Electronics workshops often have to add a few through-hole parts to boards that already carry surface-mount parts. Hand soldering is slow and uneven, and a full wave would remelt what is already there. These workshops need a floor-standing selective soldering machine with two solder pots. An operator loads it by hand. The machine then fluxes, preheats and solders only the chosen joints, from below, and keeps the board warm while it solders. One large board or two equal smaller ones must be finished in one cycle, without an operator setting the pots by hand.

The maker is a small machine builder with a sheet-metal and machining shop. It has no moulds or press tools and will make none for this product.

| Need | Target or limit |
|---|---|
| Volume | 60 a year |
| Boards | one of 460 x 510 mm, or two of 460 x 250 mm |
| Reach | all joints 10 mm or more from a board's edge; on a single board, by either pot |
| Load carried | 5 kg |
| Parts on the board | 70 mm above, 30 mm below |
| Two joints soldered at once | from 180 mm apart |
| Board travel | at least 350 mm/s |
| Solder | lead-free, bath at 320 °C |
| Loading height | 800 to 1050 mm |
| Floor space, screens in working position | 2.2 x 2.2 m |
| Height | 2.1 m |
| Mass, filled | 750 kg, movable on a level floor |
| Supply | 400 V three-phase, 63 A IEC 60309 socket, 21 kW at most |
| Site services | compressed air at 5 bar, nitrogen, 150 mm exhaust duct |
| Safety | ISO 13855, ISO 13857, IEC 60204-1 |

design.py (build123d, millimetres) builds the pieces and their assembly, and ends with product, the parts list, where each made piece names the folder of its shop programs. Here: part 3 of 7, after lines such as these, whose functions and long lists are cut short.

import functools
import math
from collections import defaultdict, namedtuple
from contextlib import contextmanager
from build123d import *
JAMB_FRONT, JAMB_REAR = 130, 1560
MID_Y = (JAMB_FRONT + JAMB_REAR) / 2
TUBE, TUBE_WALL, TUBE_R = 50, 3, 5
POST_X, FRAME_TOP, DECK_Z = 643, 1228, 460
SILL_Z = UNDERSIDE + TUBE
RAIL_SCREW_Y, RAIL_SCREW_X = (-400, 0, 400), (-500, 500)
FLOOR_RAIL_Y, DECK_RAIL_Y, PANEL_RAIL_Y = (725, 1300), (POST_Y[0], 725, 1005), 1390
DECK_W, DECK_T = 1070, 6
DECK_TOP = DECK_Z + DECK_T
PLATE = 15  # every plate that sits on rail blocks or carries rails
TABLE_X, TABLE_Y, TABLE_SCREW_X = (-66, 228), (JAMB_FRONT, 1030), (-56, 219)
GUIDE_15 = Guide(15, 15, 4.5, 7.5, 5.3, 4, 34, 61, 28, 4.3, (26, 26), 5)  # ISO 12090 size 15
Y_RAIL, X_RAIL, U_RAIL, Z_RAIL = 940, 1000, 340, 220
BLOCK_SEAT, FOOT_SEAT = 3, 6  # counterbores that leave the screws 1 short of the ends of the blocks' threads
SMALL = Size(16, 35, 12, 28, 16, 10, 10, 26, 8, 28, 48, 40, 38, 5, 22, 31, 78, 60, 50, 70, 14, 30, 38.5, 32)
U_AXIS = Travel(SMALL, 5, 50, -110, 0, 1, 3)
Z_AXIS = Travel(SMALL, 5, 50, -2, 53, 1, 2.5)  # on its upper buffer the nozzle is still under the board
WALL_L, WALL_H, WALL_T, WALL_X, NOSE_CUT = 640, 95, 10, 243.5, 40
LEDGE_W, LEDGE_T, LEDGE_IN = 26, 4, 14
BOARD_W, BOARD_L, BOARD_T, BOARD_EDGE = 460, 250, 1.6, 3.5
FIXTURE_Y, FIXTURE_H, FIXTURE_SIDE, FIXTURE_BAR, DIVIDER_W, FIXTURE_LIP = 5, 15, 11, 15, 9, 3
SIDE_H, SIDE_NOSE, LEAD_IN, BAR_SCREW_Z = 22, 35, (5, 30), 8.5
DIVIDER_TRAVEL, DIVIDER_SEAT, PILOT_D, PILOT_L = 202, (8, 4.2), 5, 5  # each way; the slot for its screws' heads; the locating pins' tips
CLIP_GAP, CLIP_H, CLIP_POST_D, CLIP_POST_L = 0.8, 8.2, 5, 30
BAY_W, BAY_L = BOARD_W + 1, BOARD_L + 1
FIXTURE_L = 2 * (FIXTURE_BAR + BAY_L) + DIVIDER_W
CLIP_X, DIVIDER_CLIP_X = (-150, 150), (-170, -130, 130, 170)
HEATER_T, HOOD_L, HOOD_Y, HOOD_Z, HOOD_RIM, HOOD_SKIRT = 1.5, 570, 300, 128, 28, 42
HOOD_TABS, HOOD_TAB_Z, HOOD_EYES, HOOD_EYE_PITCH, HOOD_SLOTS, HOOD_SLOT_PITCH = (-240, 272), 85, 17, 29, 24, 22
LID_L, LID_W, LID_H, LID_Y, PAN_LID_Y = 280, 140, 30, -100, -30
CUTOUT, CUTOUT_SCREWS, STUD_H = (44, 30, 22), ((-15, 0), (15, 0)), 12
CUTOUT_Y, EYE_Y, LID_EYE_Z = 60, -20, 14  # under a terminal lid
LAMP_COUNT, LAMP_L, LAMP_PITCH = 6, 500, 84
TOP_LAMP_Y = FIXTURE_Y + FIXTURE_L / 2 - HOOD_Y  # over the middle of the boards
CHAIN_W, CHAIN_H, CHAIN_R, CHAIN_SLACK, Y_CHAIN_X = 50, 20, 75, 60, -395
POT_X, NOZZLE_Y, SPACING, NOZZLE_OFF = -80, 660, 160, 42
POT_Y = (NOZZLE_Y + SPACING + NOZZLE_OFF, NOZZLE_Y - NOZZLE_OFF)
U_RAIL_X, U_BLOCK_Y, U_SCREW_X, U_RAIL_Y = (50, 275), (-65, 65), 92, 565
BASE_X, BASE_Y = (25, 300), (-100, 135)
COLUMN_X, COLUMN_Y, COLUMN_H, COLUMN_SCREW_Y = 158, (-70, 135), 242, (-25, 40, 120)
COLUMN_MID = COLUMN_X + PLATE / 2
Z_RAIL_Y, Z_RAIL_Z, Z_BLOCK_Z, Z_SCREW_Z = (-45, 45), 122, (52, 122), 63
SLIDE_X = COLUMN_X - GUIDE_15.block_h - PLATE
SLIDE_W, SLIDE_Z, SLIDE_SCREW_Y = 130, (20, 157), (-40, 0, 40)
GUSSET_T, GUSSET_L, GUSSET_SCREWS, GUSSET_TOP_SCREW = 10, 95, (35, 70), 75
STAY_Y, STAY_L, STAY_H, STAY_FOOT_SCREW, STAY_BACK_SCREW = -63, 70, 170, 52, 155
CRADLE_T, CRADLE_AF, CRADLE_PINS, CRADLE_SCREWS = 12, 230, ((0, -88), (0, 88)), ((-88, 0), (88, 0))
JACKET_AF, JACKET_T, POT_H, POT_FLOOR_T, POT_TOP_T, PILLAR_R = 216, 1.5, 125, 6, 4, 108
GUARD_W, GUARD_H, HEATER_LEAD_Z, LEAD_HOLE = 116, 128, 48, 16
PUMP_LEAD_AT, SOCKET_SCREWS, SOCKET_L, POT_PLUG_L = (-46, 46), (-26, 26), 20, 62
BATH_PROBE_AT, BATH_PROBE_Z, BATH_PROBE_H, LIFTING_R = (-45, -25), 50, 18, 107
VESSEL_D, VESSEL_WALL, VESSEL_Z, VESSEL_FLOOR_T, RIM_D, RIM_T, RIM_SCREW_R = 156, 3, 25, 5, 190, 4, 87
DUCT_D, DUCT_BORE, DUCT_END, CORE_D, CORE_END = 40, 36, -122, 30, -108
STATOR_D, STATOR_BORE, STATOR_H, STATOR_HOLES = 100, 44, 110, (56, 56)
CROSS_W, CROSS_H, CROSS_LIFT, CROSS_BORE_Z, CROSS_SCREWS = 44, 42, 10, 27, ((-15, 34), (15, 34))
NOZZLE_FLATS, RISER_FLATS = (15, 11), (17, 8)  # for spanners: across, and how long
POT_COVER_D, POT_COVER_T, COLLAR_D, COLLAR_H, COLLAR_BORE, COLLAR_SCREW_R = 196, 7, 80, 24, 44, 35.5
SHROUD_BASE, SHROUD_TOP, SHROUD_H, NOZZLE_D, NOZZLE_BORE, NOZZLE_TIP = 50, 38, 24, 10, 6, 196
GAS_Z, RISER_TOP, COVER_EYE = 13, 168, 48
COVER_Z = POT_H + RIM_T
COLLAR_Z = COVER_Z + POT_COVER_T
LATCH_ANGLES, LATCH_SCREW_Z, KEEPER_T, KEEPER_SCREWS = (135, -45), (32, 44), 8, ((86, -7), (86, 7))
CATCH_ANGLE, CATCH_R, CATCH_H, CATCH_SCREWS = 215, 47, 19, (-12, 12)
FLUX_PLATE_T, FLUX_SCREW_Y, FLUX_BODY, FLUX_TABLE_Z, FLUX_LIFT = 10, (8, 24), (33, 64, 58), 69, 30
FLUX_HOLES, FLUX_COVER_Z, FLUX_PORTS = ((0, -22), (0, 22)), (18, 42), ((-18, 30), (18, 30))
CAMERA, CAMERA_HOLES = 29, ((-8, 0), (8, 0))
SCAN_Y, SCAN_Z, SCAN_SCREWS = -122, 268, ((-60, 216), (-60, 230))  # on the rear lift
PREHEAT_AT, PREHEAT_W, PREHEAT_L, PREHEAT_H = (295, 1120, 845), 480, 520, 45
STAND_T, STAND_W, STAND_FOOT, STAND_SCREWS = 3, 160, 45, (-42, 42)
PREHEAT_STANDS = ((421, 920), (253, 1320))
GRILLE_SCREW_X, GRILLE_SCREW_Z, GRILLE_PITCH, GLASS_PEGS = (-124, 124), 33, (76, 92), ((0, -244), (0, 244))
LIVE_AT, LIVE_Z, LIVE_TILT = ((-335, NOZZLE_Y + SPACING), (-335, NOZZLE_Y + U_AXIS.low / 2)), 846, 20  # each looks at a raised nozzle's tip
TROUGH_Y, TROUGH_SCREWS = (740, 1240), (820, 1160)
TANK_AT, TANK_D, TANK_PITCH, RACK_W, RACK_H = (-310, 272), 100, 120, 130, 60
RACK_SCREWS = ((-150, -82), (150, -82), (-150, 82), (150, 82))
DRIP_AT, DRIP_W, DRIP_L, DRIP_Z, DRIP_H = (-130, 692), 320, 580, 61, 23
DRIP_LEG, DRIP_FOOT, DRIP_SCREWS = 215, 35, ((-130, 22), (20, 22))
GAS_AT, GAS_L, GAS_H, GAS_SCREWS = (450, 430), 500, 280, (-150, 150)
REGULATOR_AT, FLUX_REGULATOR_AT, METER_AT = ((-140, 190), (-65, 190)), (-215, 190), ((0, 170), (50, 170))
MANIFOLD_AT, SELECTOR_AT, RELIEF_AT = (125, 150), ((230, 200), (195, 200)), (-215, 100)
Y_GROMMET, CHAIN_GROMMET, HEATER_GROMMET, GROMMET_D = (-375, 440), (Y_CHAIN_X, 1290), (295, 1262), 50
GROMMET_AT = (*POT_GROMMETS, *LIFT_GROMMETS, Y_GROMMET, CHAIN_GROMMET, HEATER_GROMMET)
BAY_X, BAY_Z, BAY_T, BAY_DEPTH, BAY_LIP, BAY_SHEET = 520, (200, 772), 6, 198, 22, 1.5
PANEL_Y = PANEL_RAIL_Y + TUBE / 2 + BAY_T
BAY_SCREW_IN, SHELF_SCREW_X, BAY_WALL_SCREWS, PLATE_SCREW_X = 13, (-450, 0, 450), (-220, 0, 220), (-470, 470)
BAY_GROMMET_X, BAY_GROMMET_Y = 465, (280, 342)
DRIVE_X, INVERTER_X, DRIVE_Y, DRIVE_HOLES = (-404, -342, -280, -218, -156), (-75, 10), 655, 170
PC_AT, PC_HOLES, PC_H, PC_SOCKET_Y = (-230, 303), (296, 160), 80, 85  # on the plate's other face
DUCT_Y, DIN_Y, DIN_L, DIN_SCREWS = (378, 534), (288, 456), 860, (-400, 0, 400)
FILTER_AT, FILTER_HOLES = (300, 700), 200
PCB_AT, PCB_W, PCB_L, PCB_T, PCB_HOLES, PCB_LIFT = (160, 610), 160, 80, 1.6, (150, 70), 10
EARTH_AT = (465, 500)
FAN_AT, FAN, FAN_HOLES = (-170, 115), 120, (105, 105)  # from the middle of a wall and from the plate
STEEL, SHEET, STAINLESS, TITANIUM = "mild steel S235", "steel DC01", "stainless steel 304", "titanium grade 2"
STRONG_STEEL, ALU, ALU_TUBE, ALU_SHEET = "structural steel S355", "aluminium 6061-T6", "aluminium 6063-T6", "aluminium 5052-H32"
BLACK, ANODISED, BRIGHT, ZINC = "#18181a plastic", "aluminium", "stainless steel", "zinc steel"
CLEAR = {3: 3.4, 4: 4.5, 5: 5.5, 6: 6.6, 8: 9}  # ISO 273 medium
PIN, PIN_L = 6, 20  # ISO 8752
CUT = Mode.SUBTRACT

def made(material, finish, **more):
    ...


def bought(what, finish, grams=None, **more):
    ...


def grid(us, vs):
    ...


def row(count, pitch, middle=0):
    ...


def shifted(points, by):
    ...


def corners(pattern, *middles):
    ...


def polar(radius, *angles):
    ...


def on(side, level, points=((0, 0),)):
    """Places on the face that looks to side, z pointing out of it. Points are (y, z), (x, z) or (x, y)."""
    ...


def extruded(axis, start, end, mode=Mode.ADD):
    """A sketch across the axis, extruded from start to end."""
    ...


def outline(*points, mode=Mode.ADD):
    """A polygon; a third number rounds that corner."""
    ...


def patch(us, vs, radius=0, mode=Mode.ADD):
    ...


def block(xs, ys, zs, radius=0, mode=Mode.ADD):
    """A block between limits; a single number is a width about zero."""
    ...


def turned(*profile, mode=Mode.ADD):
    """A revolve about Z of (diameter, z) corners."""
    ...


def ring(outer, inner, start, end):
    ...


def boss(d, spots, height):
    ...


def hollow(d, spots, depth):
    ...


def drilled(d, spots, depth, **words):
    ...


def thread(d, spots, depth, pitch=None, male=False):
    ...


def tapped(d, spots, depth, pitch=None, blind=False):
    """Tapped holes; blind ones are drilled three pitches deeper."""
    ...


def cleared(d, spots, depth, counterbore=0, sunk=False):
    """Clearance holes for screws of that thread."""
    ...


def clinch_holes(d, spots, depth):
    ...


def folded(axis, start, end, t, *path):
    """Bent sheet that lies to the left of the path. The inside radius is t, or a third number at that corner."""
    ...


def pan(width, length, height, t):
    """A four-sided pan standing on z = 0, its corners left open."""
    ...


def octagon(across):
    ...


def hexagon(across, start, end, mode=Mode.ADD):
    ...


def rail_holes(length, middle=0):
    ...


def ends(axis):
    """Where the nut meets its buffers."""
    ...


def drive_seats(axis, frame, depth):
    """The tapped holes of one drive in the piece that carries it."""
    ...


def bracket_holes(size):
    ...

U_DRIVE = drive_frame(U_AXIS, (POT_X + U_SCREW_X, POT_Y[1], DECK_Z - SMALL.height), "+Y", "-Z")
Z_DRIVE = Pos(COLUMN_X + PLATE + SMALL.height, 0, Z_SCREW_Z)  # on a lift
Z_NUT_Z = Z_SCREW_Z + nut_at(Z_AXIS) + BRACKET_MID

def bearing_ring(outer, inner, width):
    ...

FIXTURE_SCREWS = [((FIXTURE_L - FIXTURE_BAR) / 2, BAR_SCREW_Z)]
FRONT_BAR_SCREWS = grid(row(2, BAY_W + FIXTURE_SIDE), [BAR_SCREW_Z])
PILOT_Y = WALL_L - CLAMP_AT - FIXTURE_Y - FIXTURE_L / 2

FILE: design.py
def fixture_side(hand):
    """A side with a lip for the boards, a slot along which the divider slides, and a tapered nose that finds the carrier.

    The left one has a hole for its locating pin; the right one has a slot, so that the hot frame can grow.
    """
    front, rear, outer = FIXTURE_BAR - FIXTURE_L / 2, FIXTURE_L / 2 + SIDE_NOSE, hand * FIXTURE_SIDE
    face = "+X" if hand > 0 else "-X"
    with BuildPart() as p:
        with extruded("Z", 0, SIDE_H):
            outline((0, front), (outer, front), (outer, rear - LEAD_IN[1]), (outer - hand * LEAD_IN[0], rear), (0, rear))
        block((-hand * BOARD_EDGE, 0), (front, rear), (0, FIXTURE_LIP))
        for width, depth in (DIVIDER_SEAT, (CLEAR[4], FIXTURE_SIDE)):
            with extruded("X", outer, outer - hand * depth, CUT), Locations((0, BAR_SCREW_Z)):
                SlotCenterToCenter(2 * DIVIDER_TRAVEL, width)
        cleared(4, on(face, outer, FIXTURE_SCREWS), FIXTURE_SIDE, sunk=True)
        tapped(4, on("-Y", front, [(outer / 2, BAR_SCREW_Z)]), 12, blind=True)
        if hand < 0:
            drilled(PILOT_D, on("+Z", SIDE_H, [(outer / 2, PILOT_Y)]), PILOT_L + 1, blind=True)
        else:
            with extruded("Z", SIDE_H - PILOT_L - 1, SIDE_H, CUT), Locations((outer / 2, PILOT_Y)):
                SlotOverall(PILOT_D + 3, PILOT_D)
    return p.part


@made(ALU, "#55565a aluminium")
def make_fixture_side():
    return fixture_side(1)


@made(ALU, "#55565a aluminium")
def make_datum_side():
    return fixture_side(-1)


LIP_SPAN = BAY_W - 2 * BOARD_EDGE - 0.4


def fixture_bar(width, lips, clips):
    """Its ends lie on the lips of the sides."""
    with BuildPart() as p:
        block(BAY_W, width, (FIXTURE_LIP, FIXTURE_H))
        block(LIP_SPAN, (-width / 2 - lips[0], width / 2 + lips[1]), (0, FIXTURE_LIP))
        tapped(4, on("+Z", FIXTURE_H, grid(clips, [0])), FIXTURE_H)
        tapped(4, on("+X", BAY_W / 2, [(0, BAR_SCREW_Z)]) + on("-X", -BAY_W / 2, [(0, BAR_SCREW_Z)]), 12, blind=True)
    return p.part


@made(ALU, "#e4e4e6 aluminium")
def make_fixture_bar():
    return fixture_bar(FIXTURE_BAR, (0, BOARD_EDGE), CLIP_X)


@made(ALU, "#e4e4e6 aluminium")
def make_front_bar():
    """Lies across the front ends of the sides."""
    half = FIXTURE_BAR / 2
    with BuildPart() as p:
        block(BAY_W + 2 * FIXTURE_SIDE, FIXTURE_BAR, (0, FIXTURE_H))
        block(LIP_SPAN - 10, (half, half + BOARD_EDGE), (0, FIXTURE_LIP))
        tapped(4, on("+Z", FIXTURE_H, grid(CLIP_X, [0])), FIXTURE_H)
        cleared(4, on("-Y", -half, FRONT_BAR_SCREWS), FIXTURE_BAR)
    return p.part


@made(ALU, "#55565a aluminium")
def make_fixture_divider():
    return fixture_bar(DIVIDER_W, (BOARD_EDGE, BOARD_EDGE), DIVIDER_CLIP_X)


CLIP_TOP = CLIP_GAP + CLIP_H


@made(ALU, "#202022 aluminium")
def make_board_clip():
    """Floats over the bar, so that its spring presses the toe on any board from 1.0; lifted by 11 and turned, it parks on the bar.

    Each board is pushed into the rear left corner of its bay before the clips are let down.
    """
    toe = FIXTURE_LIP + BOARD_T - FIXTURE_H
    with BuildPart() as p:
        with extruded("X", -5, 5):
            outline((-5, CLIP_GAP), (9, CLIP_GAP, 1.5), (9, toe), (12, toe), (12, CLIP_TOP, 2), (-5, CLIP_TOP))
        drilled(CLIP_POST_D + 0.1, on("+Z", CLIP_TOP), CLIP_H)
    return p.part


@bought("shoulder screw 5 x 30, M4, stainless", BRIGHT, 7)
def make_clip_post():
    with BuildPart() as p:
        turned((0, -8), (4, -8), (4, 0), (CLIP_POST_D, 0), (CLIP_POST_D, CLIP_POST_L), (9, CLIP_POST_L), (9, CLIP_POST_L + 4), (0, CLIP_POST_L + 4))
        hexagon(3, CLIP_POST_L + 1.5, CLIP_POST_L + 4, CUT)
        thread(4, on("+Z", 0), 8, male=True)
    return p.part


@bought("compression spring 0.6 x 7.5, 10 active coils, free length 34, 0.35 N/mm", BRIGHT, 1, material="stainless spring steel 301")
def make_clip_spring():
    """As fitted, 21 long, it presses with 4.5 N."""
    with BuildPart() as p:
        ring(7.5, 6.3, 0, CLIP_POST_L - CLIP_TOP)
    return p.part


@bought("customer's circuit board 460 x 250", "#0b6b4f plastic", 340, material="FR4", prop=True)
def make_work_board():
    with BuildPart() as p:
        block(BOARD_W, BOARD_L, (0, BOARD_T))
    return p.part


def lamp_holes(middle):
    return grid(row(LAMP_COUNT, LAMP_PITCH), row(2, LAMP_L - 20, middle))


LID_SCREWS = grid(row(2, LID_W + 24), row(2, LID_L - 60))


def lamp_entry(level, lid_y):
    """The holes in a reflector for the cut-out, its probe, the bush and the lid over them."""
    cleared(4, on("+Z", level, shifted(CUTOUT_SCREWS, (0, lid_y + CUTOUT_Y))), HEATER_T)
    drilled(5, on("+Z", level, [(0, lid_y + CUTOUT_Y)]), HEATER_T)
    drilled(LEAD_HOLE, on("+Z", level, [(0, lid_y + EYE_Y)]), HEATER_T)
    clinch_holes(3, on("+Z", level, shifted(LID_SCREWS, (0, lid_y))), HEATER_T)


@bought("ceramic terminal block with thermocouple and three-pole overtemperature cut-out, 400 V 16 A", "#eeeae0 paint", 90)
def make_lamp_cutout():
    with BuildPart() as p:
        block(*CUTOUT[:2], (0, CUTOUT[2]), 2)
        boss(4, on("-Z", 0), 20)
        tapped(4, on("-Z", 0, CUTOUT_SCREWS), 9)
    return p.part


HOOD_W = 2 * (WALL_X + WALL_T + HEATER_T)


@made(STAINLESS, "#c4c4c6 stainless steel")
def make_top_heater_hood():
    """The reflector that rides over the board; its roof is z = 0."""
    x, y, bend, tab = HOOD_W / 2, HOOD_L / 2, 2 * HEATER_T + 0.5, LEDGE_T + HOOD_TAB_Z - HOOD_Z
    with BuildPart() as p:
        folded("Y", bend - y, y - bend, HEATER_T, (x, tab - 8), (x, 0), (-x, 0), (-x, tab - 8))
        with extruded("X", -x, x, CUT):
            patch((-y, y), (tab - 10, -HOOD_RIM))
            with Locations(*grid(HOOD_TABS, [tab])):
                Rectangle(18, 40, mode=CUT)
            with Locations(*grid(row(HOOD_SLOTS, HOOD_SLOT_PITCH), [-16])):
                SlotOverall(17, 4, rotation=60)
        folded("X", 1 - WALL_X, WALL_X - 1, HEATER_T, (y, -HOOD_SKIRT), (y, 0), (-y, 0), (-y, -HOOD_SKIRT))
        drilled(7, on("-Y", -y, grid(row(HOOD_EYES, HOOD_EYE_PITCH), [-19])), HEATER_T)
        cleared(4, on("+X", x, grid(HOOD_TABS, [tab])) + on("-X", -x, grid(HOOD_TABS, [tab])), HEATER_T)
        cleared(4, on("+Z", 0, lamp_holes(TOP_LAMP_Y)), HEATER_T)
        lamp_entry(0, LID_Y)
    return p.part


LID_EYE = on("+Y", LID_L / 2 + HEATER_T, [(0, LID_EYE_Z)])


@made(STAINLESS, "#c4c4c6 stainless steel")
def make_terminal_lid():
    """Shuts in a heater's terminal block on all sides."""
    x, y, bend = LID_W / 2, LID_L / 2, HEATER_T + 0.5
    with BuildPart() as p:
        folded("Y", bend - y, y - bend, HEATER_T, (-x - 22, 0), (-x, 0), (-x, LID_H), (x, LID_H), (x, 0), (x + 22, 0))
        folded("X", bend - x, x - bend, HEATER_T, (-y, 0.5), (-y, LID_H), (y, LID_H), (y, 0.5))
        cleared(3, on("+Z", HEATER_T, LID_SCREWS), HEATER_T)
        drilled(LEAD_HOLE, LID_EYE, HEATER_T)
    return p.part


@bought("quartz infrared lamp 230 V 1200 W in ceramic holders", "#e8a060 clear", 110, material="glass")
def make_infrared_lamp():
    with BuildPart() as p:
        boss(10, on("+Y", -LAMP_L / 2 + 5, [(0, 14)]), LAMP_L - 10)
        for y in row(2, LAMP_L - 20):
            block(18, (y - 10, y + 10), (0, 22), 2)
        tapped(4, on("-Z", 0, grid([0], row(2, LAMP_L - 20))), 8)
    return p.part


# ================================================================ deck and spacing slide
TABLE_AT = Pos(POT_X, POT_Y[1], DECK_Z + PLATE)
TABLE_SCREWS = grid(TABLE_SCREW_X, DECK_RAIL_Y)
RISER_SCREW_Y = (-25, 25)
DECK_SCREWS = grid(RAIL_SCREW_X, (*DECK_RAIL_Y, PANEL_RAIL_Y))
LIVE_SCREWS = grid((-12, 12), [-25])
LIVE_STANDS = shifted(LIVE_AT, (0, CAMERA / 2))
DRIP_FOOT_SCREWS = shifted([(x, hand * (DRIP_L / 2 + y)) for hand in (-1, 1) for x, y in DRIP_SCREWS], DRIP_AT)
GAS_FOOT_SCREWS = grid([-24], GAS_SCREWS)

@made(STEEL, ZINC)
def make_deck():
    def at(points):
        return on("+Z", DECK_T, shifted(points, (0, -MID_Y)))
    x, y, rear, notch = DECK_W / 2, MID_Y - JAMB_FRONT, PANEL_Y - BAY_T - 2 - MID_Y, TABLE_Y[1] + 2 - MID_Y
    with BuildPart() as p:
        with extruded("Z", 0, DECK_T):
            outline((-x, -y, 5), (TABLE_X[0] - 2, -y, 5), (TABLE_X[0] - 2, notch, 5), (TABLE_X[1] + 2, notch, 5), (TABLE_X[1] + 2, -y, 5), (x, -y, 5), (x, rear, 5), (-x, rear, 5))
        cleared(6, at(DECK_SCREWS), DECK_T)
        drilled(GROMMET_D, at(GROMMET_AT), DECK_T)
        drilled(12, at(grid(RAIL_SCREW_X, FLOOR_RAIL_Y[1:])), DECK_T)  # lets a driver reach the foot of the electrical plate
        stands = [point for stand in PREHEAT_STANDS for point in shifted(grid(STAND_SCREWS, [0]), stand)]
        stands += [point for stand in LIVE_STANDS for point in shifted(LIVE_SCREWS, stand)]
        tapped(6, at(stands + grid([Y_CHAIN_X], TROUGH_SCREWS) + shifted(RACK_SCREWS, TANK_AT) + DRIP_FOOT_SCREWS + shifted(GAS_FOOT_SCREWS, GAS_AT)), DECK_T)
    return p.part


@made(ALU, ANODISED)
def make_process_plate():
    """Carries both lifts; the spacing screw hangs under it. Its origin is under the front pot."""
    home = (-POT_X, -POT_Y[1])
    with BuildPart() as p:
        block(tuple(x + home[0] for x in TABLE_X), tuple(y + home[1] for y in TABLE_Y), (-PLATE, 0), 8)
        block((U_SCREW_X - SMALL.half - 2, U_SCREW_X + SMALL.half + 2), (ends(U_AXIS)[0] - 22, ends(U_AXIS)[1] + 22), (-PLATE, 0), 7, CUT)
        cleared(6, on("+Z", 0, shifted(TABLE_SCREWS, home)), PLATE)
        tapped(GUIDE_15.screw, on("+Z", 0, grid(U_RAIL_X, rail_holes(U_RAIL, U_RAIL_Y + home[1]))), PLATE)
        tapped(6, on("+Z", 0, grid(U_RAIL_X, [POT_Y[0] + home[1] + y for y in RISER_SCREW_Y])), PLATE)
        drive_seats(U_AXIS, TABLE_AT.inverse() * U_DRIVE, PLATE)
    return p.part


@made(ALU, ANODISED)
def make_lift_riser():
    """Stands in for a rail and its blocks under the rear lift, which does not slide."""
    g = GUIDE_15
    with BuildPart() as p:
        block(g.block_w, 2 * U_BLOCK_Y[1] + 50, (0, g.block_h))
        tapped(g.screw, on("+Z", g.block_h, corners(g.pattern, *grid([0], U_BLOCK_Y))), 8, blind=True)
        cleared(6, on("+Z", g.block_h, grid([0], RISER_SCREW_Y)), g.block_h, counterbore=8)
    return p.part


# ================================================================ lift; x and y count from the pot's axis
BASE_BLOCK_HOLES = corners(GUIDE_15.pattern, *grid(U_RAIL_X, U_BLOCK_Y))
BASE_NUT_HOLES = grid([U_SCREW_X + x for x in bracket_holes(SMALL)], [0])
BASE_COLUMN_HOLES = grid([COLUMN_MID], COLUMN_SCREW_Y)
BASE_STAY_HOLE = [(COLUMN_X + PLATE + STAY_FOOT_SCREW, STAY_Y)]
SLIDE_BLOCK_HOLES = corners(GUIDE_15.pattern, *grid(Z_RAIL_Y, Z_BLOCK_Z))
SLIDE_NUT_HOLES = grid(bracket_holes(SMALL), [Z_NUT_Z])
CRADLE_SLIDE_HOLES = grid([SLIDE_X + PLATE / 2], SLIDE_SCREW_Y)
CRADLE_GUSSET_HOLES = grid([SLIDE_X + PLATE - GUSSET_TOP_SCREW], row(2, SLIDE_W + GUSSET_T))


@made(ALU, ANODISED)
def make_lift_base():
    with BuildPart() as p:
        block(BASE_X, BASE_Y, (-PLATE, 0), 8)
        cleared(4, on("+Z", 0, BASE_BLOCK_HOLES), PLATE, counterbore=BLOCK_SEAT)
        cleared(6, on("+Z", 0, BASE_NUT_HOLES + BASE_STAY_HOLE), PLATE)
        cleared(8, on("+Z", 0, BASE_COLUMN_HOLES), PLATE)
    return p.part


@made(ALU, ANODISED)
def make_lift_column():
    window = (Z_NUT_Z + ends(Z_AXIS)[0] - 21, Z_NUT_Z + ends(Z_AXIS)[1] + 21)
    with BuildPart() as p:
        with extruded("X", 0, PLATE):
            outline((COLUMN_Y[0], 0), (COLUMN_Y[1], 0), (COLUMN_Y[1], 70), (80, COLUMN_H), (COLUMN_Y[0], COLUMN_H))
            patch((-SMALL.half - 2, SMALL.half + 2), window, 7, CUT)
        tapped(GUIDE_15.screw, on("-X", 0, grid(Z_RAIL_Y, rail_holes(Z_RAIL, Z_RAIL_Z)) + list(SCAN_SCREWS)), PLATE)
        drive_seats(Z_AXIS, Pos(-COLUMN_X, 0, 0) * Z_DRIVE, PLATE)
        cleared(6, on("-X", 0, [(STAY_Y, STAY_BACK_SCREW)]), PLATE, counterbore=6.5)
        tapped(8, on("-Z", 0, grid([PLATE / 2], COLUMN_SCREW_Y)), 17, blind=True)
        tapped(5, on("+Z", COLUMN_H, grid([PLATE / 2], FLUX_SCREW_Y + tuple(-y for y in FLUX_SCREW_Y))), 12, blind=True)
    return p.part


@made(ALU, ANODISED)
def make_column_stay():
    with BuildPart() as p:
        with extruded("Y", -GUSSET_T / 2, GUSSET_T / 2):
            outline((0, 0), (STAY_L, 0), (STAY_L, 30), (28, STAY_H), (0, STAY_H))
        tapped(6, on("-Z", 0, [(STAY_FOOT_SCREW, 0)]) + on("-X", 0, [(0, STAY_BACK_SCREW)]), 17, blind=True)
    return p.part


@made(ALU, ANODISED)
def make_lift_slide():
    with BuildPart() as p:
        block((0, PLATE), SLIDE_W, SLIDE_Z)
        cleared(4, on("-X", 0, SLIDE_BLOCK_HOLES), PLATE, counterbore=BLOCK_SEAT)
        cleared(6, on("-X", 0, SLIDE_NUT_HOLES), PLATE)
        tapped(6, on("+Z", SLIDE_Z[1], grid([PLATE / 2], SLIDE_SCREW_Y)), 15, blind=True)
        for side, y in (("-Y", -SLIDE_W / 2), ("+Y", SLIDE_W / 2)):
            tapped(5, on(side, y, [(PLATE / 2, SLIDE_Z[1] - z) for z in GUSSET_SCREWS]), 12, blind=True)
    return p.part


GUSSET_HOLES = [(-PLATE / 2, -z) for z in GUSSET_SCREWS]


@made(ALU, ANODISED)
def make_cradle_gusset():
    with BuildPart() as p:
        with extruded("Y", -GUSSET_T / 2, GUSSET_T / 2):
            outline((0, 0), (-GUSSET_L, 0), (-GUSSET_L, -20), (-PLATE, -85), (0, -85))
        cleared(5, on("+Y", GUSSET_T / 2, GUSSET_HOLES), GUSSET_T)
        tapped(5, on("+Z", 0, [(-GUSSET_TOP_SCREW, 0)]), 12, blind=True)
    return p.part


CRADLE_SEAT = 1.5  # the counterbore for the pot's screws


@made(ALU, "#77787c aluminium")
def make_cradle():
    x, y, back = CRADLE_AF / 2, CRADLE_AF / 2 - 62, SLIDE_X + PLATE
    with BuildPart() as p:
        with extruded("Z", -CRADLE_T, 0):
            outline((-x, -y), (-y, -x), (y, -x), (back, -80), (back, 80), (y, x), (-y, x), (-x, y))
            RectangleRounded(GUARD_W + 6, GUARD_W + 6, 7, mode=CUT)
        cleared(6, on("+Z", 0, CRADLE_SLIDE_HOLES), CRADLE_T)
        cleared(5, on("+Z", 0, CRADLE_GUSSET_HOLES), CRADLE_T, counterbore=5.5)
        cleared(5, on("-Z", -CRADLE_T, CRADLE_SCREWS), CRADLE_T, counterbore=CRADLE_SEAT)
        drilled(PIN, on("+Z", 0, CRADLE_PINS), CRADLE_T)
    return p.part


# ================================================================ solder pot; z counts from the cradle, the nozzle lies toward +Y
PILLARS = polar(PILLAR_R, 22.5, 157.5, 202.5, 337.5)
RIM_SCREWS = polar(RIM_SCREW_R, 0, 180)
COLLAR_SCREWS = polar(COLLAR_SCREW_R, 0, 180)
JACKET_H = POT_H - POT_FLOOR_T - POT_TOP_T
CATCH_AT = Pos(0, NOZZLE_OFF, 0) * Rot(0, 0, CATCH_ANGLE) * Pos(CATCH_R, 0, 0)


@made(STAINLESS, BRIGHT)
def make_pot_floor():
    with BuildPart() as p:
        with extruded("Z", 0, POT_FLOOR_T):
            octagon(JACKET_AF + 8)
        drilled(STATOR_BORE + 2, on("+Z", POT_FLOOR_T), POT_FLOOR_T)
        drilled(LEAD_HOLE, on("+Z", POT_FLOOR_T, [PUMP_LEAD_AT, PUMP_LEAD_AT[::-1]]), POT_FLOOR_T)
        drilled(PIN + 0.5, on("+Z", POT_FLOOR_T, CRADLE_PINS), POT_FLOOR_T)
        cleared(5, on("+Z", POT_FLOOR_T, corners(STATOR_HOLES)), POT_FLOOR_T, sunk=True)
        tapped(5, on("+Z", POT_FLOOR_T, CRADLE_SCREWS), POT_FLOOR_T)
        tapped(4, on("+Z", POT_FLOOR_T, PILLARS), POT_FLOOR_T)
    return p.part


def latch_spots(angle):
    return [Rot(0, 0, angle) * spot for spot in on("+X", JACKET_AF / 2, grid([0], LATCH_SCREW_Z))]


JACKET_NUT_HOLES = [Pos(0, 0, -POT_FLOOR_T) * spot for spot in latch_spots(LATCH_ANGLES[1]) + on("+X", JACKET_AF / 2, grid(SOCKET_SCREWS, [HEATER_LEAD_Z]))]


@made(STAINLESS, "#b9b9b6 stainless steel")
def make_pot_jacket():
    """Half of the eight-sided wall."""
    with BuildPart() as p:
        folded("Z", 0, JACKET_H, JACKET_T, (0.1, -JACKET_AF / 2), *polar(JACKET_AF / 2 / math.cos(math.pi / 8), -67.5, -22.5, 22.5, 67.5), (0.1, JACKET_AF / 2))
        clinch_holes(3, JACKET_NUT_HOLES, JACKET_T)
        drilled(LEAD_HOLE, on("+X", JACKET_AF / 2, [(0, HEATER_LEAD_Z - POT_FLOOR_T)]), JACKET_T)
    return p.part


@made(STAINLESS, "#9a9a9a stainless steel")
def make_pump_guard():
    """Half of the box round the pump, with its honeycomb."""
    x = GUARD_W / 2
    with BuildPart() as p:
        folded("Z", -GUARD_H, 0, JACKET_T, (-x, x), (-x, -x), (x - JACKET_T - 0.2, -x))
        with extruded("X", -x, JACKET_T - x, CUT):
            with Locations(*grid([0], row(7, 14, -70)), *grid((-12, 12), row(6, 14, -70))):
                RegularPolygon(5.5, 6, major_radius=False)
    return p.part


POT_CONNECTOR = "heavy-duty connector, 12 poles and earth, 400 V 10 A, keyed and latched, 200 C"


@bought(POT_CONNECTOR, "#77787c paint", 60)
def make_pot_socket():
    with BuildPart() as p:
        block(2 * SOCKET_SCREWS[1] + 12, 28, (0, 4), 3)
        block(40, 26, (4, SOCKET_L), 3)
        cleared(3, on("+Z", 4, grid(SOCKET_SCREWS, [0])), 4)
    return p.part


@bought(POT_CONNECTOR, "#77787c paint", 90)
def make_pot_plug():
    with BuildPart() as p:
        block(40, 26, (SOCKET_L, POT_PLUG_L - 10), 5)
        boss(22, on("+Z", POT_PLUG_L - 10), 10)
    return p.part


@made(STAINLESS, BRIGHT)
def make_pot_top():
    with BuildPart() as p:
        with extruded("Z", 0, POT_TOP_T):
            octagon(JACKET_AF)
        drilled(VESSEL_D + 9, on("+Z", POT_TOP_T), POT_TOP_T)  # clears the weld under the rim
        cleared(4, on("+Z", POT_TOP_T, PILLARS), POT_TOP_T)
        tapped(4, on("+Z", POT_TOP_T, RIM_SCREWS), POT_TOP_T)
        tapped(6, on("+Z", POT_TOP_T, polar(LIFTING_R, 67.5, 247.5)), POT_TOP_T)  # for the lifting handles, when the pot is changed
    return p.part


def spacer(d, across, length, stud):
    with BuildPart() as p:
        hexagon(across, 0, length)
        boss(d, on("-Z", 0), stud)
        thread(d, on("+Z", 0), stud, male=True)
        tapped(d, on("+Z", length), 2 * d + 1)
    return p.part


@bought("hexagon spacer M4 x 115, male and female, stainless", BRIGHT, 38)
def make_pot_pillar():
    return spacer(4, 7, JACKET_H, POT_FLOOR_T)


@made(TITANIUM, "#8f8f92 steel")
def make_vessel_floor():
    with BuildPart() as p:
        ring(VESSEL_D, DUCT_D + 0.3, 0, VESSEL_FLOOR_T)
    return p.part


@made(TITANIUM, "#8f8f92 steel")
def make_vessel_wall():
    with BuildPart() as p:
        ring(VESSEL_D, VESSEL_D - 2 * VESSEL_WALL, 0, COVER_Z - VESSEL_Z - VESSEL_FLOOR_T)
    return p.part


@made(TITANIUM, "#8f8f92 steel")
def make_vessel_rim():
    with BuildPart() as p:
        ring(RIM_D, VESSEL_D + 0.3, 0, RIM_T)
        cleared(4, on("+Z", RIM_T, RIM_SCREWS), RIM_T, sunk=True)
    return p.part


@made(TITANIUM, "#8f8f92 steel")
def make_pump_duct():
    with BuildPart() as p:
        ring(DUCT_D, DUCT_BORE, DUCT_END, VESSEL_Z + VESSEL_FLOOR_T)
    return p.part


@made(TITANIUM, "#8f8f92 steel")
def make_duct_cap():
    """Lies in the duct's end and is welded on its face, so that no bead has to pass the stator."""
    with BuildPart() as p:
        boss(DUCT_BORE - 0.2, on("+Z", 0), RIM_T)
    return p.part


CROSS_Z = VESSEL_Z + VESSEL_FLOOR_T


@made("cast iron", "#55565a steel")
def make_pump_core():
    """Closes the stator's field; solder runs down outside it and up through its bore. Grey iron stands up to lead-free solder."""
    top = CROSS_Z + CROSS_LIFT
    with BuildPart() as p:
        turned((12, CORE_END), (CORE_D - 6, CORE_END), (CORE_D, CORE_END + 3), (CORE_D, top), (17.6, top), (17.6, top + 3), (20, top + 3), (20, top + 8), (18, top + 9), (12, top + 9))
        thread(20, on("+Z", top + 9), 6, 1.5, male=True)
    return p.part


CROSS_END = NOZZLE_OFF + 20


@made(TITANIUM, "#8f8f92 steel")
def make_crossover_seat():
    with BuildPart() as p:
        block(CROSS_W, (26, CROSS_END - 6), (0, CROSS_LIFT), 3)
        tapped(5, on("+Z", CROSS_LIFT, CROSS_SCREWS), CROSS_LIFT)
    return p.part


CROSS_SCREW_L = 40


@bought("titanium cap screw M5 x 40", "steel", 4, material=TITANIUM)
def make_crossover_screw():
    thread(5, on("+Z", 22 - CROSS_SCREW_L), 22, male=True)
    return make_cap_screw(5, CROSS_SCREW_L)


@made(TITANIUM, "#8f8f92 steel")
def make_crossover_block():
    """Leads the solder from the pump's core to the riser. With its two screws out, all three lift out for cleaning or a new core."""
    with BuildPart() as p:
        block(CROSS_W, (-15, CROSS_END), (CROSS_LIFT, CROSS_H))
        cleared(5, on("+Z", CROSS_H, CROSS_SCREWS), CROSS_H - CROSS_LIFT)
        tapped(20, on("-Z", CROSS_LIFT), 12, 1.5, blind=True)
        tapped(16, on("+Z", CROSS_H, [(0, NOZZLE_OFF)]), 10, 1.5, blind=True)
        drilled(10.25, on("+Y", CROSS_END, [(0, CROSS_BORE_Z)]), CROSS_END)
        tapped(12, on("+Y", CROSS_END, [(0, CROSS_BORE_Z)]), 13, blind=True)
    return p.part


@bought("titanium screw plug M12 x 10, hexagon socket", "steel", 4, material=TITANIUM)
def make_crossover_plug():
    with BuildPart() as p:
        turned((0, -10), (10.8, -10), (12, -9.4), (12, 0), (0, 0))
        hexagon(6, -4, 0, CUT)
        thread(12, on("+Z", 0), 10, male=True)
    return p.part


def spanner_flats(across, start, end):
    for side in (-1, 1):
        block(2 * across, (side * across / 2, side * across), (start, end), mode=CUT)


@made(TITANIUM, "#8f8f92 steel")
def make_riser():
    top = RISER_TOP - CROSS_Z - CROSS_H
    with BuildPart() as p:
        turned((9, -8), (14, -8), (16, -7), (16, -3), (13.6, -3), (13.6, 0), (20, 0), (20, top - 0.5), (19, top), (9, top))
        spanner_flats(RISER_FLATS[0], top - RISER_FLATS[1], top)
        thread(16, on("+Z", -3), 5, 1.5, male=True)
        tapped(12, on("+Z", top), 12, blind=True)
    return p.part


@made(STEEL, "chrome")  # wettable mild steel, tinned
def make_nozzle():
    top = NOZZLE_TIP - RISER_TOP
    with BuildPart() as p:
        turned((NOZZLE_BORE, -10), (10, -10), (12, -9), (12, -3), (9.4, -3), (9.4, 0), (18, 0), (18, 7), (NOZZLE_D, 16), (NOZZLE_D, top - 1), (NOZZLE_D - 2, top), (NOZZLE_BORE, top))
        spanner_flats(NOZZLE_FLATS[0], 0, NOZZLE_FLATS[1])
        thread(12, on("+Z", -3), 7, male=True)
    return p.part


BAND_H = 70
BAND_SCREW = (VESSEL_D / 2 + 5, BAND_H / 2)


@bought("ceramic band heater 230 V 1600 W, 156 x 70, with thermocouple and overtemperature cut-out", BRIGHT, 1100)
def make_band_heater():
    with BuildPart() as p:
        ring(VESSEL_D + 20, VESSEL_D, 0, BAND_H)
        block((0, VESSEL_D), 4, (0, BAND_H), mode=CUT)
        block((BAND_SCREW[0] - 4, VESSEL_D), (12, 50), (BAND_SCREW[1] - 6, BAND_SCREW[1] + 6), mode=CUT)
        cleared(4, on("+Y", 12, [BAND_SCREW]), 10)
        tapped(4, on("+Y", -2, [BAND_SCREW]), 10)
    return p.part


@bought("formed ceramic-fibre insulation cup", "#eeeae0 plastic", 350)
def make_pot_insulation():
    floor = VESSEL_Z - POT_FLOOR_T
    with BuildPart() as p:
        turned((STATOR_BORE, 0), (204, 0), (204, JACKET_H), (180, JACKET_H), (180, floor), (STATOR_BORE, floor))
        for s in (-1, 1):  # the way for the pump's lead, on either side
            with extruded("Z", 0, 15, CUT):
                outline(*[(s * x, s * y) for x, y in ((-38, 44), (-48, 54), (-110, 6), (-110, -12))])
            block((s * 94, s * 110), 14, (0, HEATER_LEAD_Z - POT_FLOOR_T), mode=CUT)
        hollow(22, on("+Z", 15, [PUMP_LEAD_AT, PUMP_LEAD_AT[::-1]]), 15)
        drilled(14, on("+X", JACKET_AF / 2, [(0, HEATER_LEAD_Z - POT_FLOOR_T)]), JACKET_AF)
    return p.part


@bought("annular linear induction pump stator, three-phase 220 V 300 W, class H, its bore insulated, with a thermostatic trace heater and a cut-out", "#b06a3a paint", 3900)
def make_pump_stator():
    with BuildPart() as p:
        ring(STATOR_D, STATOR_BORE, -12, 0)
        ring(STATOR_D - 24, STATOR_BORE, -STATOR_H, -12)
        for z in row(6, 16, -STATOR_H / 2 - 6):
            ring(STATOR_D - 10, STATOR_BORE, z - 6, z + 6)
        with extruded("Z", -STATOR_H, -12), PolarLocations(STATOR_D / 2 - 8, 6):
            Rectangle(16, 14)
        tapped(5, on("+Z", 0, corners(STATOR_HOLES)), 10)
    return p.part


@made(STAINLESS, BRIGHT)
def make_pot_cover():
    spigot = VESSEL_D - 2 * VESSEL_WALL - 0.6
    with BuildPart() as p:
        turned((0, -2), (spigot, -2), (spigot, 0), (POT_COVER_D, 0), (POT_COVER_D, POT_COVER_T - 0.5), (POT_COVER_D - 1, POT_COVER_T), (0, POT_COVER_T))
        drilled(COVER_EYE, on("+Z", POT_COVER_T, [(0, NOZZLE_OFF)]), POT_COVER_T + 2)
        cleared(4, on("-Z", -2, shifted(COLLAR_SCREWS, (0, NOZZLE_OFF))), POT_COVER_T + 2, sunk=True)
        tapped(4, [Rot(0, 0, a) * spot for a in LATCH_ANGLES for spot in on("+Z", POT_COVER_T, KEEPER_SCREWS)], POT_COVER_T)
        tapped(3, [CATCH_AT * spot for spot in on("+Z", POT_COVER_T, grid([0], CATCH_SCREWS))], POT_COVER_T + 2)
        tapped(8, on("+Z", POT_COVER_T, [BATH_PROBE_AT]), POT_COVER_T + 2)
    return p.part


@bought("bath probe M8: type K thermocouple and low-solder sensor in a titanium sheath, with plug", BRIGHT, 25)
def make_bath_probe():
    tip = BATH_PROBE_Z - COLLAR_Z
    with BuildPart() as p:
        turned((0, tip), (4, tip), (4, -9), (8, -9), (8, BATH_PROBE_H), (0, BATH_PROBE_H))
        hexagon(13, 0, 6)
        thread(8, on("+Z", 0), 9, male=True)
    return p.part


PLENUM_D, PLENUM_H = 62, 20


@made(STAINLESS, "chrome")
def make_gas_collar():
    with BuildPart() as p:
        turned((PLENUM_D, 0), (COLLAR_D, 0), (COLLAR_D, COLLAR_H - 1), (COLLAR_D - 2, COLLAR_H), (COLLAR_BORE, COLLAR_H), (COLLAR_BORE, PLENUM_H), (PLENUM_D, PLENUM_H))
        tapped(4, on("-Z", 0, COLLAR_SCREWS), 10, blind=True)
        tapped(10, on("-Y", -COLLAR_D / 2, [(0, GAS_Z)]), 10, 1)
    return p.part


@bought("porous sintered stainless ring 56 x 50 x 20", "#8a8a8a steel", 50)
def make_diffuser_ring():
    return bearing_ring(56, 50, PLENUM_H)


@made(STAINLESS, "chrome")
def make_shroud():
    with BuildPart() as p:
        turned((COLLAR_BORE - 4, -3), (COLLAR_BORE - 0.2, -3), (COLLAR_BORE - 0.2, 0), (60, 0), (60, 2), (SHROUD_BASE, 2), (SHROUD_TOP, SHROUD_H),
               (SHROUD_TOP - 4, SHROUD_H), (COLLAR_BORE - 4, 10))
    return p.part


@bought("in-line nitrogen heater 230 V 300 W with thermocouple and cut-out, M10 x 1", BRIGHT, 260)
def make_nitrogen_heater():
    with BuildPart() as p:
        turned((0, -8), (10, -8), (10, 0), (16, 0), (16, 112), (20, 112), (20, 122), (0, 122))
        hexagon(22, 122, 178)
        boss(12, on("+Z", 178), 14)
        thread(10, on("+Z", 0), 8, 1, male=True)
        drilled(6, on("-Z", -8), 200)
    return p.part


@made(STAINLESS, BRIGHT)
def make_latch_keeper():
    with BuildPart() as p:
        block((-8, 34), 24, (0, KEEPER_T), 2)
        cleared(4, on("+Z", KEEPER_T, [(0, y) for _, y in KEEPER_SCREWS]), KEEPER_T)
    return p.part


@made(STAINLESS, BRIGHT)
def make_collar_stop():
    """Sets the collar true over the riser when it is refitted."""
    with BuildPart() as p:
        block((COLLAR_D / 2 - CATCH_R, 6), 36, (0, CATCH_H), 2)
        cleared(3, on("+Z", CATCH_H, grid([0], CATCH_SCREWS)), CATCH_H)
    return p.part


@bought("twin-spring toggle latch, stainless, 150 N", BRIGHT, 95)
def make_toggle_latch():
    hook = COLLAR_Z + KEEPER_T
    with BuildPart() as p:
        block((0, 2), 20, (LATCH_SCREW_Z[0] - 6, 116))
        with extruded("Y", -10, 10):
            outline((2, 70), (12, 52), (15, 52), (18, 76), (18, 114, 3), (2, 114))
        boss(4, on("+Y", -18, [(12, 82)]), 36)
        for y in (-16.5, 16.5):
            boss(3, on("+Z", 82, [(12, y)]), hook - 79)
            with Locations(*[(12, y, z) for z in row(7, 4, 108)]):
                Cylinder(5, 2.8)
        block((-2, 15), 39, (hook, hook + 6), 2)
        cleared(3, on("+X", 2, grid([0], LATCH_SCREW_Z)), 2)
    return p.part


# ================================================================ fluxers and cameras
@made(ALU, ANODISED)
def make_fluxer_plate():
    with BuildPart() as p:
        block(44, (-FLUX_SCREW_Y[1] - 8, NOZZLE_OFF + 36), (0, FLUX_PLATE_T), 4)
        cleared(5, on("+Z", FLUX_PLATE_T, [(0, -y) for y in FLUX_SCREW_Y]), FLUX_PLATE_T)
        cleared(4, on("-Z", 0, shifted(FLUX_HOLES, (0, NOZZLE_OFF))), FLUX_PLATE_T, sunk=True)
    return p.part


FLUX_CYLINDER = "guided compact air cylinder, bore 16, stroke 30, 80 N at 4 bar, with reed switches"
TRAY_HOLES = grid([0], (-12, 12))


@bought(FLUX_CYLINDER, ANODISED, 330)
def make_flux_cylinder():
    w, length, h = FLUX_BODY
    with BuildPart() as p:
        block(w, length, (0, h), 2)
        tapped(4, on("-Z", 0, FLUX_HOLES), 8)
        tapped(4, on("+X", w / 2, grid([0], FLUX_COVER_Z)), 7.5)
        drilled(10.1, on("+Z", h, FLUX_HOLES), h - 12)
        drilled(8.1, on("+Z", h), 14)
        drilled(16.1, on("+Z", 16 + FLUX_LIFT), 10 + FLUX_LIFT)
    return p.part


@bought(FLUX_CYLINDER, "steel", 140)
def make_flux_table():
    with BuildPart() as p:
        block(30, 62, (FLUX_TABLE_Z - 8, FLUX_TABLE_Z), 2)
        boss(10, on("+Z", 16, FLUX_HOLES), FLUX_TABLE_Z - 20)
        boss(8, on("+Z", 16), FLUX_TABLE_Z - 20)
        boss(16, on("+Z", 6), 10)
        tapped(4, on("+Z", FLUX_TABLE_Z, TRAY_HOLES), 8)
    return p.part


@made(STAINLESS, BRIGHT)
def make_fluxer_cover():
    x, y = FLUX_BODY[0] / 2 + HEATER_T, FLUX_BODY[1] / 2 + 4
    with BuildPart() as p:
        folded("Z", 2, FLUX_BODY[2], HEATER_T, (-x, -y), (x, -y), (x, y), (-x, y))
        cleared(4, on("+X", x, grid([0], FLUX_COVER_Z)), HEATER_T)
        drilled(10, on("+X", x, FLUX_PORTS), HEATER_T)
    return p.part


TRAY_FLOOR = 6


@made(ALU, "#d0d0d2 aluminium")
def make_flux_tray():
    with BuildPart() as p:
        block(56, 70, (0, 12), 8)
        block(50, 64, (TRAY_FLOOR, 12), 7, CUT)
        cleared(4, on("+Z", TRAY_FLOOR, TRAY_HOLES), TRAY_FLOOR)
        tapped(5, on("+Z", TRAY_FLOOR), TRAY_FLOOR)
    return p.part


JET_TIP = 40


@bought("drop-jet flux valve 24 V 4 W, 130 um orifice, M5 stud", BRIGHT, 45)
def make_flux_valve():
    with BuildPart() as p:
        turned((0, -5), (5, -5), (5, 0), (15, 0), (15, 28), (8, 32), (4, JET_TIP), (0, JET_TIP))
        thread(5, on("+Z", 0), 5, male=True)
    return p.part


@made(STAINLESS, BRIGHT)
def make_scanner_bracket():
    (y, low), (_, high) = SCAN_SCREWS
    with BuildPart() as p:
        with extruded("X", 0, 4):
            outline((y + 8, low - 8, 3), (y + 8, high + 8, 3), (-86, high + 8, 4), (-86, SCAN_Z + 14, 3), (SCAN_Y - 16, SCAN_Z + 14, 3),
                    (SCAN_Y - 16, SCAN_Z - 14, 3), (-104, SCAN_Z - 14, 4), (-104, low - 8, 3))
        cleared(4, on("+X", 4, SCAN_SCREWS), 4)
        cleared(3, on("+X", 4, shifted(CAMERA_HOLES, (SCAN_Y, SCAN_Z))), 4)
    return p.part


@bought("industrial camera, GigE, with C-mount lens and 24 V ring light", "#202024 paint", 210)
def make_camera():
    with BuildPart() as p:
        block((-CAMERA, 0), CAMERA, CAMERA, 2)
        middle = [(-CAMERA / 2, 0)]
        boss(26, on("+Z", CAMERA / 2, middle), 14)
        boss(32, on("+Z", 26, middle), 34)
        boss(56, on("+Z", 60, middle), 12)
        drilled(26, on("+Z", 72, middle), 14)
        tapped(3, on("+X", 0, CAMERA_HOLES), 6)
    return p.part


LIVE_HOLES = [point for u, _ in CAMERA_HOLES for point in shifted(polar(u, 90 + LIVE_TILT), (0, LIVE_Z - DECK_TOP))]


@made(SHEET, ZINC)
def make_camera_stand():
    with BuildPart() as p:
        folded("X", -22, 22, STAND_T, (-STAND_FOOT, 0), (STAND_T, 0), (STAND_T, LIVE_Z - DECK_TOP + 16))
        cleared(6, on("+Z", STAND_T, LIVE_SCREWS), STAND_T)
        cleared(3, on("+Y", STAND_T, LIVE_HOLES), STAND_T)
    return p.part


# ================================================================ preheater, tanks and gas
PAN_SCREWS = [point for x, y in PREHEAT_STANDS for point in shifted(grid(STAND_SCREWS, [0]), (x - PREHEAT_AT[0], y - PREHEAT_AT[1]))]
GRILLE_SCREWS, GRILLE_TOP = grid(GRILLE_SCREW_X, [GRILLE_SCREW_Z]), PREHEAT_H + 2 * HEATER_T


@made(SHEET, ZINC)
def make_preheater_stand():
    top, y = PREHEAT_AT[2] - DECK_TOP, STAND_FOOT / 2
    with BuildPart() as p:
        folded("X", -STAND_W / 2, STAND_W / 2, STAND_T, (y, top), (-y, top), (-y, 0), (y, 0))
        with extruded("Y", -y, STAND_T - y, CUT), Locations((0, top / 2)):
            RectangleRounded(STAND_W - 90, top - 120, 20)
        cleared(6, on("+Z", STAND_T, grid(STAND_SCREWS, [0])), STAND_T)
        clinch_holes(5, on("+Z", top, grid(STAND_SCREWS, [0])), STAND_T)
    return p.part


@made(STAINLESS, BRIGHT)
def make_preheater_pan():
    with BuildPart() as p:
        pan(PREHEAT_W, PREHEAT_L, PREHEAT_H, HEATER_T)
        cleared(4, on("+Z", HEATER_T, lamp_holes(0)), HEATER_T)
        cleared(5, on("+Z", HEATER_T, PAN_SCREWS), HEATER_T)
        lamp_entry(HEATER_T, PAN_LID_Y)
        clinch_holes(3, on("+Y", PREHEAT_L / 2, GRILLE_SCREWS) + on("-Y", -PREHEAT_L / 2, GRILLE_SCREWS), HEATER_T)
    return p.part


@made(STAINLESS, BRIGHT)
def make_preheater_grille():
    y, top = PREHEAT_L / 2 + HEATER_T, GRILLE_TOP
    with BuildPart() as p:
        folded("X", -PREHEAT_W / 2, PREHEAT_W / 2, HEATER_T, (y, GRILLE_SCREW_Z - 8), (y, top), (-y, top), (-y, GRILLE_SCREW_Z - 8))
        with extruded("Z", top - HEATER_T, top, CUT), GridLocations(*GRILLE_PITCH, 6, 5):
            RectangleRounded(GRILLE_PITCH[0] - 8, GRILLE_PITCH[1] - 8, 3)
        clinch_holes(3, on("+Z", top, GLASS_PEGS), HEATER_T)
        cleared(3, on("+Y", y, GRILLE_SCREWS) + on("-Y", -y, GRILLE_SCREWS), HEATER_T)
    return p.part


@bought("glass-ceramic plate 3 mm, clear, 700 C, cut and drilled to size", "clear", material="glass")
def make_preheater_glass():
    """Keeps flux and dropped parts off the lamps. It lies over two screw heads, and lifts off to be wiped."""
    with BuildPart() as p:
        block(PREHEAT_W, PREHEAT_L, (0, 3), 3)
        drilled(7, on("+Z", 3, GLASS_PEGS), 3)
    return p.part


@made(STAINLESS, BRIGHT)
def make_drip_tray():
    """Reaches under both pots at any spacing, over the spacing slide. With its ends seal-welded it holds 4 L, more than both pots."""
    x = DRIP_W / 2
    with BuildPart() as p:
        folded("Y", -DRIP_L / 2, DRIP_L / 2, HEATER_T, (-x, DRIP_H), (-x, 0), (x, 0), (x, DRIP_H))
    return p.part


def tray_end(hand):
    """Closes an end of the drip tray, and stands on the deck; hand is 1 at the rear."""
    x, top = DRIP_W / 2 + 1, DRIP_Z + DRIP_H + 1
    with BuildPart() as p:
        folded("X", -x, DRIP_LEG - x, STAND_T, *[(0, top), (0, 0), (hand * DRIP_FOOT, 0)][::hand])
        block((-x, x), (0, hand * STAND_T), (DRIP_Z - 2, top))
        cleared(6, on("+Z", STAND_T, [(u, hand * v) for u, v in DRIP_SCREWS]), STAND_T)
    return p.part


@made(STAINLESS, BRIGHT)
def make_front_tray_end():
    return tray_end(-1)


@made(STAINLESS, BRIGHT)
def make_rear_tray_end():
    return tray_end(1)


@made(STAINLESS, BRIGHT)
def make_tank_rack():
    y, length = RACK_W / 2, 3 * TANK_PITCH + 20
    with BuildPart() as p:
        folded("X", -length / 2, length / 2, HEATER_T, (-y - 28, 0), (-y, 0), (-y, RACK_H), (y, RACK_H), (y, 0), (y + 28, 0))
        drilled(TANK_D + 1, on("+Z", RACK_H + HEATER_T, grid(row(3, TANK_PITCH), [0])), HEATER_T)
        cleared(6, on("+Z", HEATER_T, RACK_SCREWS), HEATER_T)
    return p.part


TANK_H = 225


@bought("stainless pressure tank 1 L, 3 bar, with a lid that vents before it opens", BRIGHT, 1300)
def make_flux_tank():
    with BuildPart() as p:
        turned((0, 0), (TANK_D, 0, 6), (TANK_D, 185, 20), (60, 190), (72, 190), (72, 205), (0, 205))
        boss(12, on("+Z", 205, ((-18, 0), (18, 0))), TANK_H - 205)
    return p.part


GAS_UNIT_HOLES = grid([0], (-20, 20))
GAS_HOLES = [point for at in (*REGULATOR_AT, FLUX_REGULATOR_AT, RELIEF_AT, *METER_AT, MANIFOLD_AT, *SELECTOR_AT) for point in shifted(GAS_UNIT_HOLES, at)]

@made(SHEET, ZINC)
def make_gas_panel():
    with BuildPart() as p:
        folded("Y", -GAS_L / 2, GAS_L / 2, STAND_T, (-STAND_FOOT, 0), (0, 0), (0, GAS_H))
        cleared(6, on("+Z", STAND_T, GAS_FOOT_SCREWS), STAND_T)
        cleared(4, on("+X", 0, GAS_HOLES), STAND_T)
    return p.part


@bought("filter regulator G1/4, 0.5 to 8 bar, with gauge", "#d5d7da paint", 380)
def make_regulator():
    with BuildPart() as p:
        block((0, 50), 50, 56, 3)
        boss(38, on("-Z", -28, [(25, 0)]), 70)
        boss(34, on("+Z", 28, [(25, 0)]), 38)
        boss(42, on("+X", 50), 18)
        tapped(4, on("-X", 0, GAS_UNIT_HOLES), 9)
    return p.part


@bought("precision regulator G1/4, 0.1 to 2 bar, with gauge and backflow valve", "#d5d7da paint", 260)
def make_flux_regulator():
    with BuildPart() as p:
        block((0, 50), 50, 56, 3)
        boss(34, on("+Z", 28, [(25, 0)]), 38)
        boss(42, on("+X", 50), 18)
        tapped(4, on("-X", 0, GAS_UNIT_HOLES), 9)
    return p.part


@bought("relief valve G1/4, opens at 1.5 bar, on a mounting block", "brass", 110)
def make_relief_valve():
    with BuildPart() as p:
        block((0, 24), 24, 56, 2)
        boss(16, on("+X", 24), 32)
        tapped(4, on("-X", 0, GAS_UNIT_HOLES), 9)
    return p.part


@bought("3/2 media valve, PTFE, 24 V 3 W", BLACK, 120)
def make_cleaner_valve():
    """Feeds a jet with flux, or with cleaner while its coil is on."""
    with BuildPart() as p:
        block((0, 30), 28, 56, 2)
        boss(24, on("+X", 30, [(0, -8)]), 30)
        tapped(4, on("-X", 0, GAS_UNIT_HOLES), 9)
    return p.part


@bought("nitrogen flowmeter 3 to 30 L/min with needle valve", "#dfe8ee clear", 150)
def make_flowmeter():
    with BuildPart() as p:
        block((0, 30), 28, 130, 2)
        boss(16, on("+X", 30, [(0, -48)]), 18)
        tapped(4, on("-X", 0, GAS_UNIT_HOLES), 9)
    return p.part


@bought("valve manifold, three 5/2 solenoid valves with throttles and a dump valve, 24 V 1 W", "#3b5f9a paint", 480)
def make_valve_manifold():
    with BuildPart() as p:
        block((0, 24), 84, 70, 2)
        with extruded("X", 24, 54), GridLocations(18, 0, 4, 1):
            Rectangle(15, 92)
        tapped(4, on("-X", 0, GAS_UNIT_HOLES), 9)
    return p.part


# ================================================================ electrical bay; z counts from the face of the plate, y from the floor
BAY_MID, BAY_HALF_H = sum(BAY_Z) / 2, (BAY_Z[1] - BAY_Z[0]) / 2
DRIVE_SCREWS = grid([0], row(2, DRIVE_HOLES))
FILTER_SCREWS = grid(row(2, FILTER_HOLES), [0])
DUCT_SCREWS = grid(DIN_SCREWS[::2], [0])
SHELF_SCREWS, BAY_SIDE_SCREWS = grid(SHELF_SCREW_X, [BAY_SCREW_IN]), grid([BAY_SCREW_IN], BAY_WALL_SCREWS)
BAY_RIM_SCREWS = [(s * (u + du), BAY_MID + s * (v + dv)) for s in (-1, 1) for points, du, dv in ((SHELF_SCREWS, 0, -BAY_HALF_H), (BAY_SIDE_SCREWS, -BAY_X, 0))
                  for u, v in points]
PLATE_SCREWS = on("+Z", 0, grid(PLATE_SCREW_X, [DECK_Z - TUBE / 2])) + on("+Y", SILL_Z + BAY_T, grid(RAIL_SCREW_X, [FLOOR_RAIL_Y[1] - PANEL_Y]))
BAY_GROMMETS = grid((-BAY_GROMMET_X, BAY_GROMMET_X), BAY_GROMMET_Y)


@made(ALU_SHEET, ANODISED)
def make_electrical_plate():
    """The bay's front wall. It is screwed to the panel rail, and its foot to the floor rail."""
    drives = [point for x in DRIVE_X + INVERTER_X for point in shifted(DRIVE_SCREWS, (x, DRIVE_Y))]
    with BuildPart() as p:
        folded("X", -BAY_X, BAY_X, BAY_T, (BAY_Z[1], 0), (SILL_Z, 0, 1.5 * BAY_T), (SILL_Z, FLOOR_RAIL_Y[1] - TUBE / 2 - PANEL_Y))
        cleared(6, PLATE_SCREWS, BAY_T)
        cleared(4, on("+Z", 0, BAY_RIM_SCREWS), BAY_T)
        drilled(GROMMET_D, on("+Z", 0, BAY_GROMMETS), BAY_T)
        tapped(4, on("+Z", 0, drives + corners(PC_HOLES, PC_AT) + grid(DIN_SCREWS, DIN_Y) + grid(DIN_SCREWS[::2], DUCT_Y) + shifted(FILTER_SCREWS, FILTER_AT)), BAY_T)
        tapped(3, on("+Z", 0, corners(PCB_HOLES, PCB_AT)), BAY_T)
        tapped(5, on("+Z", 0, [EARTH_AT]), BAY_T)
    return p.part


BAY_CHANNEL = ((BAY_LIP, BAY_DEPTH), (0, BAY_DEPTH), (0, 0), (BAY_LIP, 0))
SHELF_NUTS = on("-Z", 0, SHELF_SCREWS) + on("+Z", BAY_DEPTH, SHELF_SCREWS)
FAN_NUTS = on("+X", BAY_SHEET, corners(FAN_HOLES, FAN_AT))
BAY_SIDE_NUTS = on("-Z", 0, BAY_SIDE_SCREWS) + on("+Z", BAY_DEPTH, BAY_SIDE_SCREWS) + FAN_NUTS


@made(SHEET, ZINC)
def make_bay_shelf():
    """The bay's floor, and turned over its roof."""
    with BuildPart() as p:
        folded("X", -BAY_X, BAY_X, BAY_SHEET, *BAY_CHANNEL)
        clinch_holes(4, SHELF_NUTS, BAY_SHEET)
    return p.part


@made(SHEET, ZINC)
def make_bay_side():
    """Its fan blows in low on one side, and turned over draws out high on the other."""
    flange, bend = BAY_HALF_H - BAY_LIP - 1, 2 * BAY_SHEET + 0.5
    with BuildPart() as p:
        folded("Y", -flange, flange, BAY_SHEET, *BAY_CHANNEL)
        block((0, BAY_SHEET), 2 * (BAY_HALF_H - BAY_SHEET - 0.5), (bend, BAY_DEPTH - bend))
        with extruded("X", 0, BAY_SHEET, CUT), Locations(*shifted(grid([0], row(9, 11)), FAN_AT)):
            SlotOverall(FAN - 30, 7)
        clinch_holes(4, BAY_SIDE_NUTS, BAY_SHEET)
    return p.part


@made(SHEET, ZINC)
def make_bay_cover():
    """Comes off only with a tool (IEC 60204-1, 6.2.2)."""
    with BuildPart() as p:
        block(2 * BAY_X, BAY_Z, (0, BAY_SHEET), 4)
        cleared(4, on("+Z", BAY_SHEET, BAY_RIM_SCREWS), BAY_SHEET)
    return p.part


DRIVE_SOCKETS = (-40, 15, 48, 68)  # power, encoder, bus, safety
